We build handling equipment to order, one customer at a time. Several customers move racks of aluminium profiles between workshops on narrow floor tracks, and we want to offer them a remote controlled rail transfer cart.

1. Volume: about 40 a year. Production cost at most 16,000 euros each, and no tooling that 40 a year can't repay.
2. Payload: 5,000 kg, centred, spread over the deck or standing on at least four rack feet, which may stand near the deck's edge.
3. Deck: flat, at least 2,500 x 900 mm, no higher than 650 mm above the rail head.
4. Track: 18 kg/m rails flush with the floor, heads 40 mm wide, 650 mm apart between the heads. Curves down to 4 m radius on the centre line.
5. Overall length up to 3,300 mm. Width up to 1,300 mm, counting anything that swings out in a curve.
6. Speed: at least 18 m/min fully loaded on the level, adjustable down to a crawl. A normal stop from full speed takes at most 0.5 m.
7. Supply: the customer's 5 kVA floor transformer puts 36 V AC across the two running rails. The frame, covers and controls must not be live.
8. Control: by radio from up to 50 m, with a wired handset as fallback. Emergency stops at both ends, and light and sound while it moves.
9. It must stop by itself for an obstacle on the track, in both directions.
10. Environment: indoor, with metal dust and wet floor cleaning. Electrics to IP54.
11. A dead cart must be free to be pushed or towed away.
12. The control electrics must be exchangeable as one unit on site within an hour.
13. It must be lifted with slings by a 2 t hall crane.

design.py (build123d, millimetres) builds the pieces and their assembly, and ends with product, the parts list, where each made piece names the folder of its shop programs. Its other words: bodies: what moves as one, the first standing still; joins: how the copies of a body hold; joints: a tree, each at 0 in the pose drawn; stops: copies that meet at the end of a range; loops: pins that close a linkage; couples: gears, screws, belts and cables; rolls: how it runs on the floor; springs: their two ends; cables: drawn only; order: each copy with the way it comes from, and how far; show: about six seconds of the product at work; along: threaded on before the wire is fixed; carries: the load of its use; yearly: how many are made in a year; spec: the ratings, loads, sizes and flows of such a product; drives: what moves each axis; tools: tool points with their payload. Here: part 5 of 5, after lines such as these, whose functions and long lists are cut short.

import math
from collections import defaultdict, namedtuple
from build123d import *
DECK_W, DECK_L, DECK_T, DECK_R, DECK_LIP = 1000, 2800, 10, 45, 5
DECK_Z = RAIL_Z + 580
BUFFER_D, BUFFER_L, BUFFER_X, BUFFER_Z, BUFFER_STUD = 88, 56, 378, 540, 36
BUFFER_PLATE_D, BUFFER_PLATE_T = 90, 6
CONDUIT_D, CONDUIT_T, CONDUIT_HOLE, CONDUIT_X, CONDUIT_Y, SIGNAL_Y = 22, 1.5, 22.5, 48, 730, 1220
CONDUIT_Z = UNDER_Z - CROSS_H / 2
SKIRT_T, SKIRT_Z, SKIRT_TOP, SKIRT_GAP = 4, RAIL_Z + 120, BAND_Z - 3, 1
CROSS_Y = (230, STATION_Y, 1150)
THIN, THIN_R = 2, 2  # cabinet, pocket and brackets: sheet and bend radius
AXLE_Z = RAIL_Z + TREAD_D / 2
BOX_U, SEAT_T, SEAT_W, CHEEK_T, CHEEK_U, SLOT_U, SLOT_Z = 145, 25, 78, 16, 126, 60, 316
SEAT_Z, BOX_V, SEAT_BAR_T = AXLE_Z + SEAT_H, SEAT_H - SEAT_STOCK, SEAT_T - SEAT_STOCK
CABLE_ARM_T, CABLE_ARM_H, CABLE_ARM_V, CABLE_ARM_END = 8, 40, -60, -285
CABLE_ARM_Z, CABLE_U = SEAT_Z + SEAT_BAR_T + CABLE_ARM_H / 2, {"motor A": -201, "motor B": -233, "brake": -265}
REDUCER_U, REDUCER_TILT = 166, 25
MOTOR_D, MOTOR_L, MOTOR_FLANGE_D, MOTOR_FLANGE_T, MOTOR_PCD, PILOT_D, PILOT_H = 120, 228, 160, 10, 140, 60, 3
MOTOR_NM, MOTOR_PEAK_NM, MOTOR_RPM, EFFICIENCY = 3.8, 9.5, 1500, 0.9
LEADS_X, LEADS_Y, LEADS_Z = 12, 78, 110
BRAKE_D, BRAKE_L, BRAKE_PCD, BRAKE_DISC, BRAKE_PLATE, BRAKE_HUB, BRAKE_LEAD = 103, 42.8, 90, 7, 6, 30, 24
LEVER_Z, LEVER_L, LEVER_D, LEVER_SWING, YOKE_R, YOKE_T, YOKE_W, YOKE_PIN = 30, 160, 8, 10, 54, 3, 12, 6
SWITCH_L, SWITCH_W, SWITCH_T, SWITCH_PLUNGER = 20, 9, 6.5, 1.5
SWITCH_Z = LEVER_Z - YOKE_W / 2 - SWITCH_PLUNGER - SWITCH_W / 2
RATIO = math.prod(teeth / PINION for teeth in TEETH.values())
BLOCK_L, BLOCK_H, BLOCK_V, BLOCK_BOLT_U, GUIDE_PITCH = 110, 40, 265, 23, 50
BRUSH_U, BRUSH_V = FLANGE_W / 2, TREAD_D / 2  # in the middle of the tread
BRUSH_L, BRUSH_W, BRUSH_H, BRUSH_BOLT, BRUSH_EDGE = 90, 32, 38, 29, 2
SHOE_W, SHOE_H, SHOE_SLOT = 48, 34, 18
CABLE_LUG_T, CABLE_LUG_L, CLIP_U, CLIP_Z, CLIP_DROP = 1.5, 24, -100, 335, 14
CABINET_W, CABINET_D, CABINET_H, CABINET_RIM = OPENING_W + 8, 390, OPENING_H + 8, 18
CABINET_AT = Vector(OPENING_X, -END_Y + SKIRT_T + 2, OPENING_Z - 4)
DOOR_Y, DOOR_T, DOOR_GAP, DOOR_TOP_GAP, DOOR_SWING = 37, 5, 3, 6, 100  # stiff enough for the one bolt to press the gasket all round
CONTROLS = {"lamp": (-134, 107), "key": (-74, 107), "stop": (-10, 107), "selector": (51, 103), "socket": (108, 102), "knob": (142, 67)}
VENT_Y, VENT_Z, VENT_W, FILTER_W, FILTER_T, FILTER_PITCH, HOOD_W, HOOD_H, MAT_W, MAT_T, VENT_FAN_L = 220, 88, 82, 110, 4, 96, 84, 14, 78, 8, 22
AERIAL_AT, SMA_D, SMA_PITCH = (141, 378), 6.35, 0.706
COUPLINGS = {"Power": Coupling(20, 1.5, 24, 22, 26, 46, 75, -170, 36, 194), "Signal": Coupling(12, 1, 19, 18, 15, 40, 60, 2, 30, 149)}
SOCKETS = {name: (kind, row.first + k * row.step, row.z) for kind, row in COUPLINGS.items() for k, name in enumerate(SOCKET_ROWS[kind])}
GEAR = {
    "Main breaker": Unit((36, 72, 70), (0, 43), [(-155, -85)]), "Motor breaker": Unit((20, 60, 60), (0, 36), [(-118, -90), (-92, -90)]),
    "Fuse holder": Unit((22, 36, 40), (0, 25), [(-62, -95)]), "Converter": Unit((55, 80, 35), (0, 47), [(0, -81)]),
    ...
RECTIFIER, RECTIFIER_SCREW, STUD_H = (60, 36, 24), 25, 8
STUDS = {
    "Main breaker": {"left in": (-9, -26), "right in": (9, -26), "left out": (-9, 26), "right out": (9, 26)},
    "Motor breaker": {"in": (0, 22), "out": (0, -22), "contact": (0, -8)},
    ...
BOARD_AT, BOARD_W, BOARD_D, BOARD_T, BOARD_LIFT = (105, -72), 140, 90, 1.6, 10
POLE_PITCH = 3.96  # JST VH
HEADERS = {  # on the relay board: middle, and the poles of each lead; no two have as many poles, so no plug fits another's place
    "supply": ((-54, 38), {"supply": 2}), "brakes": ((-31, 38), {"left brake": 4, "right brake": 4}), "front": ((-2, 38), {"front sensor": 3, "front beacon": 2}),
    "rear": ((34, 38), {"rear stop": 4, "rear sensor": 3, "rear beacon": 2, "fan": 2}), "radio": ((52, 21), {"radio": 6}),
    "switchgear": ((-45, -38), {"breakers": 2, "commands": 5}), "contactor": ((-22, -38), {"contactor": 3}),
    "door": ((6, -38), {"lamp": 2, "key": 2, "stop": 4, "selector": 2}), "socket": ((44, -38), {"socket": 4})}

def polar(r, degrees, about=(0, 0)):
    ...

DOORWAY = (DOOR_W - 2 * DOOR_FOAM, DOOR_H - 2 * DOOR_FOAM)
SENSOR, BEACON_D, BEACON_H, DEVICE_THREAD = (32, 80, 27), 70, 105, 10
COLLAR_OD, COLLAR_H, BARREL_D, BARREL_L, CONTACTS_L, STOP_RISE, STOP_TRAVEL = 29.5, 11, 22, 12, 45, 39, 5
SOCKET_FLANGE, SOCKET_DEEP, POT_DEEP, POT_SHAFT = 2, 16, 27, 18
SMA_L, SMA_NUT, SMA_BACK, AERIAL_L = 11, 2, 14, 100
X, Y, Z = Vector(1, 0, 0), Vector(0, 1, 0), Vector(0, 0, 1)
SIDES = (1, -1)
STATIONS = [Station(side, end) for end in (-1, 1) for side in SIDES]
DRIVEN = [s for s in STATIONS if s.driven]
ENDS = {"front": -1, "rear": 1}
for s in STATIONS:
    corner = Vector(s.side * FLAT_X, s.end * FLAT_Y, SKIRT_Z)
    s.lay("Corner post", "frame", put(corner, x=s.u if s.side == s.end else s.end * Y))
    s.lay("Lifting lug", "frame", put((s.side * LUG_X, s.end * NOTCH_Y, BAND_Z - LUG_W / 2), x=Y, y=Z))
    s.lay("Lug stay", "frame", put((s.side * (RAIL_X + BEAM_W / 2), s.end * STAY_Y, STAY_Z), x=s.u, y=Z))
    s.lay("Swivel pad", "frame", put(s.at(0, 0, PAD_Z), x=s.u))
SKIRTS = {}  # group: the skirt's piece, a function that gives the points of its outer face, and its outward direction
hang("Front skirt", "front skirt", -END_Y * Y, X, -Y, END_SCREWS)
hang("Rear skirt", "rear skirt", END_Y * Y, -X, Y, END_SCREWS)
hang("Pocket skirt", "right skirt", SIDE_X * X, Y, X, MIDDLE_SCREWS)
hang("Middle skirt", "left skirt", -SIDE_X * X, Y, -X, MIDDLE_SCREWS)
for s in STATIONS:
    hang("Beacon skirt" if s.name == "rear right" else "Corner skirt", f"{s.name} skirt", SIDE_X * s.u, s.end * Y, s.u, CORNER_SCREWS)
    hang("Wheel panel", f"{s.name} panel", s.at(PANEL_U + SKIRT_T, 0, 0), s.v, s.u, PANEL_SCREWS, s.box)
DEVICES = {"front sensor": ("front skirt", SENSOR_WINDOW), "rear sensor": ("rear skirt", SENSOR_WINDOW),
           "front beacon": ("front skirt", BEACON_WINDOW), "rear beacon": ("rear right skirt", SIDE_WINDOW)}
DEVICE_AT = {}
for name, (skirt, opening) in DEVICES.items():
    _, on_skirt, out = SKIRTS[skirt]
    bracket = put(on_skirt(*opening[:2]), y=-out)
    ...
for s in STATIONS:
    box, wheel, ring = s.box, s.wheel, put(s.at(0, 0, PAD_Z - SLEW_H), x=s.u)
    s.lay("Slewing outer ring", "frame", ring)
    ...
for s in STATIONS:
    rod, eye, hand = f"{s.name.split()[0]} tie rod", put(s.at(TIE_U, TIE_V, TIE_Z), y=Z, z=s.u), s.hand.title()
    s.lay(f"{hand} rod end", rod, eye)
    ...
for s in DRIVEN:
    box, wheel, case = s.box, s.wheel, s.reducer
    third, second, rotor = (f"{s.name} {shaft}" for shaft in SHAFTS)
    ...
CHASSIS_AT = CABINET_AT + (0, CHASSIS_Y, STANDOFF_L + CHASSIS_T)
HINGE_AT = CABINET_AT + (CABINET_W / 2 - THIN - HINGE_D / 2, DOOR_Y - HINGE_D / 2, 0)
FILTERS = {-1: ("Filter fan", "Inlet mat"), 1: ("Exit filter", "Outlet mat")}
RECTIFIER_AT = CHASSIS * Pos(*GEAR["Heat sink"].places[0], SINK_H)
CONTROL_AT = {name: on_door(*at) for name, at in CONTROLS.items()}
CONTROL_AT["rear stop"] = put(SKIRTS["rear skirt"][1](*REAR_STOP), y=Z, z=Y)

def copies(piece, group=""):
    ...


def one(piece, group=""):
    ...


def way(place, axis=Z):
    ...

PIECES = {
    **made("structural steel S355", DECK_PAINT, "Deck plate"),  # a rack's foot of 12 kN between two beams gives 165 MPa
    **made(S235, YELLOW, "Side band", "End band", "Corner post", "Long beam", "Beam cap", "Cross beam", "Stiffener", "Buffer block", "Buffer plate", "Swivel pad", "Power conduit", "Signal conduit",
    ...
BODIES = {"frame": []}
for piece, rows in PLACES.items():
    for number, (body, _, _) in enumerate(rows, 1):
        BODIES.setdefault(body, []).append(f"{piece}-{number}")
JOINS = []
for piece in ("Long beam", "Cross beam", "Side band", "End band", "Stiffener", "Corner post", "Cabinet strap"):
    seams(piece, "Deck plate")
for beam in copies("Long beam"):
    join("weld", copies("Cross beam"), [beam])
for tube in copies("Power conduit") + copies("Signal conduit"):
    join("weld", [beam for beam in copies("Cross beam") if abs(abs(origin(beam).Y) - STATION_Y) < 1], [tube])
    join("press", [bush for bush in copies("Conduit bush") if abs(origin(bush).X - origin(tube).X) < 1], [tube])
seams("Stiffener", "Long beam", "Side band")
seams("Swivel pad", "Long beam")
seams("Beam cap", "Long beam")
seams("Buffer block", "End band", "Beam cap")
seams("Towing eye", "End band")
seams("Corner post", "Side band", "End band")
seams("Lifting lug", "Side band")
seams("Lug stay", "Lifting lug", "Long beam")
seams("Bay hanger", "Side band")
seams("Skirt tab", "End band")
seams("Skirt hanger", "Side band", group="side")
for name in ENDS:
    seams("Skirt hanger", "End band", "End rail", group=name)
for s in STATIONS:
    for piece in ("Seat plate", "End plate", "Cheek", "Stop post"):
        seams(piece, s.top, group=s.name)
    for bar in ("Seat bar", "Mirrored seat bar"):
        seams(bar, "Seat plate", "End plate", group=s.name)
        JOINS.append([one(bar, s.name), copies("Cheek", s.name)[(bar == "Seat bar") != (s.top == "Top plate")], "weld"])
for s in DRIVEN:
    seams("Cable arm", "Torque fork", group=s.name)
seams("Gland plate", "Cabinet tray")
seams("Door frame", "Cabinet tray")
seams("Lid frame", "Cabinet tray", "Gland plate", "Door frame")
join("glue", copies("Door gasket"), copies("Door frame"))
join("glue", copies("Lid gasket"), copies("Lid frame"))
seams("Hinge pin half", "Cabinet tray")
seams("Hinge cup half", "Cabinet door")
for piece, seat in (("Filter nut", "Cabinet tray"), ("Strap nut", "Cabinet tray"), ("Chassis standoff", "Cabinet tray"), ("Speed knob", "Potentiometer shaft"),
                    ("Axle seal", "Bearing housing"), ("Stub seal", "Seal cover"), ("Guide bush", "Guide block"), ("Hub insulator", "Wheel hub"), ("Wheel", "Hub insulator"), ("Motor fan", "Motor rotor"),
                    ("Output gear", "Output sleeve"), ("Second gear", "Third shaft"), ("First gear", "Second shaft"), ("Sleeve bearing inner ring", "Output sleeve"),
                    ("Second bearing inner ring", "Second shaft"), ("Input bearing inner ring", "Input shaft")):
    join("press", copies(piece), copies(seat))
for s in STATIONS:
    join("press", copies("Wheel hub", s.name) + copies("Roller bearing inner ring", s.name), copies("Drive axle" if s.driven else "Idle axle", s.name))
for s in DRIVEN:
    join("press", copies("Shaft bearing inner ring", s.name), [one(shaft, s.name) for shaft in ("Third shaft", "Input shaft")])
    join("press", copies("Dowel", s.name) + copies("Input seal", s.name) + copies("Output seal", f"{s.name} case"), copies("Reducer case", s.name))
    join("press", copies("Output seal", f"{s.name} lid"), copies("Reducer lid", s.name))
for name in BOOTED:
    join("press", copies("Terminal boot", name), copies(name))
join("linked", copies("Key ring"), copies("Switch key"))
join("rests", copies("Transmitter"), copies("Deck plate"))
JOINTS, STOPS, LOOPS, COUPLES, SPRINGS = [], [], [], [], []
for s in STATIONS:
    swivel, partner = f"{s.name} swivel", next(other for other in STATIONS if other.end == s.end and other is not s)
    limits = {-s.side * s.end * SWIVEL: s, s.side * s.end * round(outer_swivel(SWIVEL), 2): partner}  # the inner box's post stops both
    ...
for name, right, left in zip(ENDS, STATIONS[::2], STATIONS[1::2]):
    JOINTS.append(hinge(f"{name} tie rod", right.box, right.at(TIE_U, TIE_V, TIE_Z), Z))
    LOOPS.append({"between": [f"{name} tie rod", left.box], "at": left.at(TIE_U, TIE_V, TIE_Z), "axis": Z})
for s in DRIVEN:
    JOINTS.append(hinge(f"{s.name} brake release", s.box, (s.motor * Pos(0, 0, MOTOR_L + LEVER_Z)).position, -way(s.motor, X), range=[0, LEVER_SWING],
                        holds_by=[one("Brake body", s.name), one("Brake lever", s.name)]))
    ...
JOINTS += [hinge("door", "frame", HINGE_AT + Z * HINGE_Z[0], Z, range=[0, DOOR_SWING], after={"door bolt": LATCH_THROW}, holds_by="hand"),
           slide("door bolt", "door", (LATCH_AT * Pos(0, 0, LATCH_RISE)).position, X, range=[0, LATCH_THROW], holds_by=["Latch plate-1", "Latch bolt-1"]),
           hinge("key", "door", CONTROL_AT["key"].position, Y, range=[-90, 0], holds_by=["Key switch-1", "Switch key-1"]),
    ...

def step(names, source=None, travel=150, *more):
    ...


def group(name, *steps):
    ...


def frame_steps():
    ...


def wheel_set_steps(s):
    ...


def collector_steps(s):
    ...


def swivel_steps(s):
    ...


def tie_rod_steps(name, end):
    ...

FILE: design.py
def station_steps(s):
    go = lambda piece, *how, part="": step(copies(piece, f"{s.name} {part}".strip()), *how)
    down = -520 * Z
    return [wheel_set_steps(s), step([f"@{s.name} wheel set"], -Z, 450), go("Housing screw", -Z, 320, part="top"), go("Housing screw", -s.v, 60, down, part="side"),
            collector_steps(s), step([f"@{s.collector}"], -s.v, 60, down), go("Arm bolt", -s.v, 30, -150 * s.u, down), go("Cable clip", -s.v, 70, down), go("Clip screw", -s.v, 70, down),
            go("Panel carrier", s.u), go("Carrier screw", s.u)]


def door_steps():
    front = lambda *pieces: step([c for piece in pieces for c in copies(piece) if c in DOOR_COPIES], -Y, 80)
    return group("door", step(copies("Cabinet door")), front("Hinge cup half"), front("Signal lamp"),
                 front("Key switch", "Switch key"), front("Selector", "Selector handle"), front("Stop button", "Stop head"), front("Pendant socket"), front("Socket screw"),
                 step([c for c in copies("Contact block") if c in DOOR_COPIES], Y, 80), step(copies("Potentiometer") + copies("Potentiometer shaft"), Y, 80),
                 front("Potentiometer nut"), front("Speed knob"), {"put": copies("Key ring"), "in_place": "threaded"})


def cabinet_steps():
    above = lambda *pieces: step([c for piece in pieces for c in copies(piece)], Z, 260)
    chassis = group("chassis", step(copies("Chassis plate")), above(*GEAR), above("Rectifier"), above("Gear screw"), above("Terminal boot"),
                    above("Board post"), above("Relay board"), above("Board screw"))
    nuts = [step(copies("Strap nut", f"side {side}") + copies("Filter nut", f"side {side}"), -side * X, 40, 260 * Z) for side in SIDES]
    filters = [item for side, parts in FILTERS.items() for item in (step([one(part) for part in parts], side * X), step(copies("Filter screw", f"side {side}"), side * X))]
    return group("cabinet", step(copies("Cabinet tray")), *nuts, step(copies("Chassis standoff"), -Z), step(copies("Gland plate"), Y), above("Door frame"), above("Lid frame"),
                 above("Hinge pin half"), above("Door gasket"), step(copies("Aerial socket"), Z, 100, -20 * Y, 200 * Z), step(copies("Aerial nut"), -Z),
                 chassis, step(["@chassis"], Z, 260), above("Chassis screw"), *filters,
                 step(copies("Power socket") + copies("Signal socket"), Y), step(copies("Gland nut"), -Y, 25, -5 * X, 260 * Z),
                 door_steps(), {**step(["@door"], Z, 18, -20 * X, -150 * Y), "turn": {"at": HINGE_AT, "axis": Z, "angle": 90}},
                 step(copies("Latch plate") + copies("Latch bolt"), X, 20, -80 * Y), step(copies("Latch screw"), -Y, 80),
                 above("Lid gasket"), above("Lid spacer"), above("Cabinet lid"), above("Lid screw"))


def skirt_steps(name):
    piece, _, out = SKIRTS[name]
    steps = [step(copies(piece, name))]
    for device in (d for d, (skirt, _) in DEVICES.items() if skirt == name):
        parts = [c for part in ("Laser sensor", "Sensor lens", "Beacon base", "Beacon dome") for c in copies(part, device)]
        steps += [step(copies("Device bracket", device), out), step(copies("Bracket screw", device), out), step(parts, -out), step(copies("Device screw", device), -Z)]
    if name == "rear skirt":
        steps += [step(copies("Stop button", "rear") + copies("Stop head", "rear"), out), step(copies("Contact block", "rear"), -out),
                  step(copies("Stop housing"), -out), step(copies("Device screw", "rear stop"), out), step(copies("Cable gland", "rear stop"), -out)]
    mount = [group(name, *steps), step([f"@{name}"], out)] if steps[1:] else [step(copies(piece, name), out)]
    return mount + [step(copies("Skirt screw", name), out)]


DOOR_COPIES = [c for body in ("door", "door bolt", "key", "selector", "stop", "knob") for c in BODIES[body]]
ORDER = [*frame_steps(), *[item for s in STATIONS for item in swivel_steps(s)], *[item for name, end in ENDS.items() for item in tie_rod_steps(name, end)],
         *[item for s in STATIONS for item in station_steps(s)], cabinet_steps(), step(["@cabinet"], Z, 12, -450 * Y), step(copies("Aerial"), -Z),
         *[step(copies("Strap bolt", f"side {side}"), side * X, 30, -450 * Z) for side in SIDES], *[step(copies(f"{kind} plug"), Y, 20, -400 * Z) for kind in COUPLINGS],
         *[item for name in SKIRTS for item in skirt_steps(name)], step(copies("Pendant pocket"), X), step(copies("Pocket screw"), X),
         *[step(copies(piece, name), end * Y) for piece in ("Buffer plate", "Buffer") for name, end in ENDS.items()], step(copies("Transmitter"), Z)]


def rounded(points, r):
    """Points and directions along straight runs whose corners are bent at radius r."""
    ways = [(b - a).normalized() for a, b in zip(points, points[1:])]
    through = [(points[0], ways[0])]
    for corner, before, after in zip(points[1:], ways, ways[1:]):
        lead = r * math.tan(math.radians(before.get_angle(after)) / 2)
        through += [(corner - before * lead, before), (corner + after * lead, after)]
    return through + [(points[-1], ways[-1])]


def cable(d, colour, *legs):
    """A cable through its legs, each a body and its corners; between two legs it hangs free."""
    return {"d": d, "finish": colour, "through": [[body, point, heading] for body, points in legs for point, heading in rounded(points, BEND_RATIO * d)]}


def in_cabinet(x, y, z):
    return CABINET_AT + (x, y, z)


def stud(unit, name, copy=0):
    if unit == "Rectifier":
        return (RECTIFIER_AT * Pos(*STUDS[unit][name], RECTIFIER[2] + STUD_H)).position
    return CHASSIS_AT + GEAR[unit].places[copy] + (*STUDS[unit][name], GEAR[unit].body[2] + STUD_H)

def plug(name):
    """The middle of a lead's poles on its header."""
    (x, y), leads = next(header for header in HEADERS.values() if name in header[1])
    poles = [lead for lead, count in leads.items() for _ in range(count)]
    return CHASSIS_AT + BOARD_AT + (x + POLE_PITCH * (poles.index(name) + (leads[name] - len(poles)) / 2), y, BOARD_LIFT + BOARD_T)


def level(point, z):
    return Vector(point.X, point.Y, z)


def link(d, colour, start, end, height):
    """A wire in the cabinet, which rises to a height over the chassis between its two terminals."""
    z = CHASSIS_AT.Z + height
    return cable(d, colour, ("frame", [start, level(start, z), level(end, z), end]))


def from_socket(name, d, colour, terminal):
    """A wire from a socket in the back wall, forward and down to a terminal."""
    kind, x, z = SOCKETS[name]
    tail = in_cabinet(x, CABINET_D - COUPLINGS[kind].tail, z)
    return cable(d, colour, ("frame", [tail, tail - Y * 30, level(terminal, tail.Z), terminal]))


def to_plug(name, height):
    """From a height, up or down behind the cabinet, and into a plug."""
    kind, x, z = SOCKETS[name]
    corner = in_cabinet(x, CABINET_D + COUPLINGS[kind].riser, z)
    return [level(corner, height), corner, in_cabinet(x, CABINET_D + COUPLINGS[kind].plug_l, z)]


def from_conduit(x, rise, name):
    return [Vector(x, -CONDUIT_Y - 70, CONDUIT_Z + rise), *to_plug(name, CONDUIT_Z - 50)]


def rail_cables(s):
    lug, name = s.at(BRUSH_U - SHOE_W / 2 - 4.5, -BRUSH_V - BRUSH_BOLT, AXLE_Z), f"{s.name} rail"
    pigtail, lead = lug - Z * (GUIDE_PITCH / 2 + CABLE_LUG_L), lug + Z * GUIDE_PITCH / 2 - s.v * CABLE_LUG_L
    brush, clip_v, clip_z = s.at(BRUSH_U + 4, -BRUSH_V - BRUSH_BOLT, AXLE_Z - BRUSH_L / 2), -BOX_V - CHEEK_T - 5.5, CLIP_Z - CLIP_DROP
    box = [s.at(-75, -262, 200), s.at(-110, -262, 200), s.at(-110, -215, 262), s.at(-55, -175, 290), s.at(-55, clip_v, clip_z), s.at(-150, clip_v, clip_z), s.at(-150, clip_v, LOOP_Z)]
    frame = to_plug(name, LOOP_Z)
    if not s.driven:
        mouth = Vector(s.side * CONDUIT_X, CONDUIT_Y + 70, CONDUIT_Z)
        frame = [level(mouth, LOOP_Z), mouth, *from_conduit(mouth.X, 0, name)]
    return [cable(4, "copper", (s.collector, [brush, brush - Z * 22, pigtail - Z * 18, pigtail])),
            cable(8, "black rubber", (s.collector, [lead, lead - s.v * 4]), (s.box, box), ("frame", frame)),
            from_socket(name, 8, "black rubber", stud("Main breaker", f"{s.hand} in"))]


def drive_cables(s):
    ahead = way(s.motor, X).dot(s.along)
    on_motor = lambda x, y, z: (s.motor * Pos(ahead * x, y, z)).position

    def over_the_reducer(load, points):
        """Across to its lane, along the reducer's back under the tie rod, through its gland in the cable arm, and down into the slack loop."""
        u, (x, lane), tilt, hang = CABLE_U[load], CABLE_LANES[load], math.radians(REDUCER_TILT), CABLE_ARM_V - 67
        knee = (CABLE_ARM_Z - AXLE_Z - LANE_T / math.cos(tilt)) / math.tan(tilt)
        aside = [s.at(lane, knee - 30, CABLE_ARM_Z), s.at(u, CABLE_ARM_V + 40, CABLE_ARM_Z)] * (lane != u)
        return s.box, [*points, on_motor(x, LANE_T, lane + REDUCER_U), s.at(lane, knee, CABLE_ARM_Z), *aside, s.at(u, hang, CABLE_ARM_Z), s.at(u, hang, LOOP_Z - 50)]

    cables = []
    for pole, colour, x in (("A", RED, -LEADS_X), ("B", BLUE_WIRE, LEADS_X)):
        name, load = f"{s.hand} motor {pole}", f"motor {pole}"
        points = [on_motor(x, LEADS_Y, LEADS_Z), on_motor(x, LEADS_Y, LEADS_Z - 30), on_motor(CABLE_LANES[load][0], LANE_T, 15)]
        fused = (pole == "A") == (s.side < 0)  # the motors face apart, so one is wired the other way round
        terminal = stud("Motor breaker", "out", s.side > 0) if fused else stud("Motor controller", "M-")
        cables += [cable(7, colour, over_the_reducer(load, points), ("frame", to_plug(name, LOOP_Z))), from_socket(name, 7, colour, terminal)]
    name, z = f"{s.hand} brake", MOTOR_L + BRAKE_LEAD
    points = [on_motor(0, BRAKE_D / 2, z), on_motor(0, LANE_T, z), on_motor(0, LANE_T, MOTOR_L - 28), on_motor(CABLE_LANES["brake"][0], LANE_T, LEADS_Z)]
    round_the_coil = [on_motor(*polar(YOKE_R + 2, angle), MOTOR_L + SWITCH_Z) for angle in range(-60, 61, 30)]
    switch = [on_motor(SWITCH_L / 2, -YOKE_R - 1, MOTOR_L + SWITCH_Z), *round_the_coil, on_motor(10, YOKE_R + 1, z), on_motor(0, YOKE_R + 1, z)]
    return cables + [cable(6, CONTROL, over_the_reducer("brake", points), ("frame", to_plug(name, LOOP_Z))), from_socket(name, 5, CONTROL, plug(name)),
                     cable(3, CONTROL, (s.box, switch))]


def device_cables():
    back = {name: (place * Pos(0, *((SENSOR[1] / 2, SENSOR[2] / 2) if "sensor" in name else (BEACON_D / 2, 8)))).position for name, place in DEVICE_AT.items()}
    back["rear stop"] = (CONTROL_AT["rear stop"] * Pos(0, 0, -SKIRT_T - CONTACTS_L)).position
    over = CABINET_AT.Z + CABINET_H + 14
    routes = {}
    for name, first in (("front sensor", [Y * 40]), ("front beacon", [Y * 140, Vector(80, 140, over - back["front beacon"].Z)])):
        last = to_plug(name, over)
        routes[name] = [back[name], *[back[name] + move for move in first], Vector(last[0].X, -CROSS_Y[-1] - 20, over), *last]
    for name, first, (x, rise) in (("rear sensor", -Y * 30, polar(4, 210)), ("rear stop", -Y * 80, polar(4, 330)), ("rear beacon", -X * 150, polar(4, 90))):
        mouth = Vector(x, SIGNAL_Y + 45, CONDUIT_Z + rise)
        routes[name] = [back[name], back[name] + first, level(mouth, CONDUIT_Z - 70) + X * 10 * x, mouth, *from_conduit(x, rise, name)]
    return [item for name, points in routes.items() for item in (cable(5, CONTROL, ("frame", points)), from_socket(name, 5, CONTROL, plug(name)))]


def door_cables():
    """Along the door's back to its hinge, and through a hanging loop to the chassis."""
    cables = []
    for k, (name, (x, z)) in enumerate(CONTROLS.items()):
        lane, top, block = DOORWAY[0] / 2 - 6 - 4.5 * k, 130 - 4.5 * k, z + 18 - 4.5 * k
        route = {"socket": [(x, SOCKET_DEEP, z), (x, 45, z)], "knob": [(x, POT_DEEP, z), (x, 45, z), (x, 45, z + 65)]}.get(
            name, [(x, DOOR_T + CONTACTS_L, block), (x, 65, block), (90, 65, block)])
        door = [in_cabinet(a, DOOR_Y + b, c) for a, b, c in (*route, (lane, 15, route[-1][2]), (lane, 15, DOOR_LOOP_Z))]
        terminal = stud("Motor controller", "throttle") if name == "knob" else plug(name)
        frame = [in_cabinet(lane, 165, DOOR_LOOP_Z), in_cabinet(lane, 165, top), level(terminal, CABINET_AT.Z + top), terminal]
        cables.append(cable(4, CONTROL, ("door", door), ("frame", frame)))
    return cables


def fan_cable():
    start, end, z = in_cabinet((VENT_FAN_L - CABINET_W) / 2, VENT_Y, VENT_Z + (VENT_W - 1) / 2), plug("fan"), CHASSIS_AT.Z + 126
    return cable(3, CONTROL, ("frame", [start, level(start, z), Vector(end.X, start.Y, z), level(end, z), end]))


BEND_RATIO, LOOP_Z, DOOR_LOOP_Z = 3.3, 260, 88
LANE_T, CABLE_LANES = 100, {"motor A": (14, -201), "motor B": (29, -212), "brake": (44, -223)}  # over the line of centres; how far past the motor's axis each crosses, and its u
RED, BLUE_WIRE, CONTROL = "red rubber", "blue rubber", "grey rubber"

# Supply rails
#   36 V AC, 25 A on the level and 68 A at rated torque: a fused 5 kVA floor transformer, one pole on each running rail; two wheels a rail, each with its brush,
#     16 mm2 leads, 80 A breaker. Wheels and collectors are insulated, so the frame is dead and needs no earth.
#   DC bus, 49 V idle and 37 V at the rated 42 A (105 A for a second), short-time duty: 100 A bridge, soft start (50 A of inrush at most), two capacitors,
#     main contactor, four-quadrant controller set to 36 V and 105 A; 16 mm2 links. The capacitors bear 62 A of ripple, and carry 21 A on the level
#     and 55 A at rated torque; the bus ripples by 1 V.
#   Precharge, 1 A at most: 47 ohm across the main contactor fill the controller's own link of 5 mF in 1.2 s. The contactor's coil hangs on the controller's
#     ready contact, which closes once the link has stopped rising, so the contacts close on 2 V and 90 A at most. 1 A gives a motor 0.2 N m, against its brake's 8.
#   24 V DC, 3.7 A: 10 A fuse, 150 W converter, 5 A fuse on the relay board, key switch; 0.5 and 0.75 mm2 cores.
#     The converter is set to 26 V, so that the brakes get their voltage at the far end of the stop loop.
# Loads and inputs; every outside cable ends in a keyed plug on the cabinet's back
#   Left and right motor, 21 A each (52 A): the controller, through a 25 A overload breaker each; two 10 mm2 leads each.
#   Left and right brake, 12 V coils in series, 2.1 A: the controller's brake output, two of four cores each. It lifts them only while it drives, and not if a lead is broken.
#     When a key is let go or a sensor trips, it slows the cart in 2 s (0.34 m), and closes the brakes at standstill.
#   Front and rear sensor, set to 1 m: relays K1 and K2, which pass the command for that direction only while its way is clear; three cores each.
#   Stop loop: key switch, selector, the stop contact of radio or pendant, both overload breakers, the switches of both brake releases (the brakes' other two cores),
#     front and rear stop button (four cores each), relay K3. The buttons' second contacts break the coils' return.
#     Opening either channel, pulling a release or losing the radio's signal drops K3, the main contactor and the brakes' coils.
#     K3 holds itself, and picks up again only while no direction is commanded and the contactor's mirror contact shows it open; the controller too starts from neutral only.
#   Both beacons, 0.2 A each: relay K4, which is on while a direction is commanded and drops out 3 s later, after the 2 s stop; a two-core cable each.
#   Radio receiver (six cores, and a coaxial lead to its aerial) or pendant socket (four), as the selector says: stop, forward and reverse.
#   Speed knob: the controller's throttle input, three cores. Lamp: behind the key switch.
#   The leads of lamp, key switch, selector and stop buttons end on the contact blocks behind them. They are drawn as one cable each
#   Filter fan, 0.1 A: behind the key switch, two cores; it keeps the cabinet 10 K over the air at 100 W. The motors' fans sit on their shafts; there is no encoder.
CABLES = [
    *[item for s in STATIONS for item in rail_cables(s)], *[item for s in DRIVEN for item in drive_cables(s)], *device_cables(), *door_cables(), fan_cable(),
    *[link(8, "black rubber", stud("Main breaker", f"{hand} out"), stud("Rectifier", hand), 107) for hand in ("left", "right")],
    link(8, RED, stud("Rectifier", "+"), stud("Soft start", "in"), 96), link(3, BLUE_WIRE, stud("Rectifier", "-"), stud("Soft start", "-"), 82),
    link(8, RED, stud("Soft start", "out"), stud("Capacitor", "+"), 190), link(8, BLUE_WIRE, stud("Rectifier", "-"), stud("Capacitor", "-"), 190),
    link(8, RED, stud("Capacitor", "+"), stud("Capacitor", "+", 1), 200), link(8, BLUE_WIRE, stud("Capacitor", "-"), stud("Capacitor", "-", 1), 190),
    link(8, RED, stud("Capacitor", "+", 1), stud("Main contactor", "in"), 200), link(8, RED, stud("Main contactor", "out"), stud("Motor controller", "B+"), 106),
    link(8, BLUE_WIRE, stud("Capacitor", "-", 1), stud("Motor controller", "B-"), 190),
    *[link(3, RED, stud("Main contactor", end), stud("Precharge resistor", end), height) for end, height in (("in", 114), ("out", 106))],
    link(3, CONTROL, stud("Motor controller", "ready"), stud("Main contactor", "coil"), 92),
    *[link(7, RED, stud("Motor controller", "M+"), stud("Motor breaker", "in", copy), 116 + 8 * copy) for copy in (0, 1)],
    link(3, RED, stud("Capacitor", "+", 1), stud("Fuse holder", "in"), 164), link(3, RED, stud("Fuse holder", "out"), stud("Converter", "in +"), 62),
    link(3, BLUE_WIRE, stud("Capacitor", "-", 1), stud("Converter", "in -"), 164),
    link(3, CONTROL, stud("Motor breaker", "contact"), stud("Motor breaker", "contact", 1), 82),
    link(3, "black rubber", stud("Radio receiver", "aerial"), in_cabinet(*AERIAL_AT, THIN + SMA_BACK), 85),
    *[link(5, CONTROL, plug(name), stud(*terminal), height) for name, terminal, height in (
        ("supply", ("Converter", "out"), 62), ("contactor", ("Main contactor", "mirror"), 99), ("breakers", ("Motor breaker", "contact", 1), 88),
        ("commands", ("Motor controller", "commands"), 82), ("radio", ("Radio receiver", "lead"), 77))]]
SWIVELS = lambda angle: {f"{name} right swivel": end * angle for name, end in ENDS.items()}  # the left boxes follow

product = {
    "name": "Remote-controlled rail transfer cart, 5 t",
    "yearly": 40,
    "pieces": PIECES,
    "bodies": BODIES,
    "joins": JOINS,
    "joints": JOINTS,
    "stops": STOPS,
    "loops": LOOPS,
    "couples": COUPLES,
    "springs": SPRINGS,
    "rolls": {"along": [0, 1, 0], "wheels": [[s.wheel, one("Wheel", s.name)] for s in STATIONS]},
    "drives": [{"joint": s.wheel, "by": [one("Motor stator", s.name), one("Motor rotor", s.name)], "rated": round(MOTOR_NM * RATIO * EFFICIENCY),
                "peak": round(MOTOR_PEAK_NM * RATIO * EFFICIENCY), "speed": round(6 * MOTOR_RPM / RATIO), "brake": True} for s in DRIVEN],
    "tools": [{"on": "Deck plate-1", "at": [0, 0, DECK_Z], "payload_kg": 5000}],
    "carries": [{"on": ["Deck plate-1"], "newtons": 49050}],  # centred, and spread over the deck or on four rack feet at least
    "cables": CABLES,
    "order": ORDER,
    "show": [{"light": True, "seconds": 0.3}, {"move": {"roll": -600}, "seconds": 2}, {"move": {"roll": -900, **SWIVELS(10)}, "seconds": 1.2},
             {"move": {"roll": -600, **SWIVELS(-10)}, "seconds": 1.5}, {"move": {"roll": 0, **SWIVELS(0)}, "seconds": 2}],
    "spec": {"grams": 1500000,
             "size": [DECK_L + 2 * (BUFFER_PLATE_T + BUFFER_L - DECK_LIP), None, None], "volts": 36, "watts": 1600, "mates": [["Lifting lug-1", "M16"]]},
}
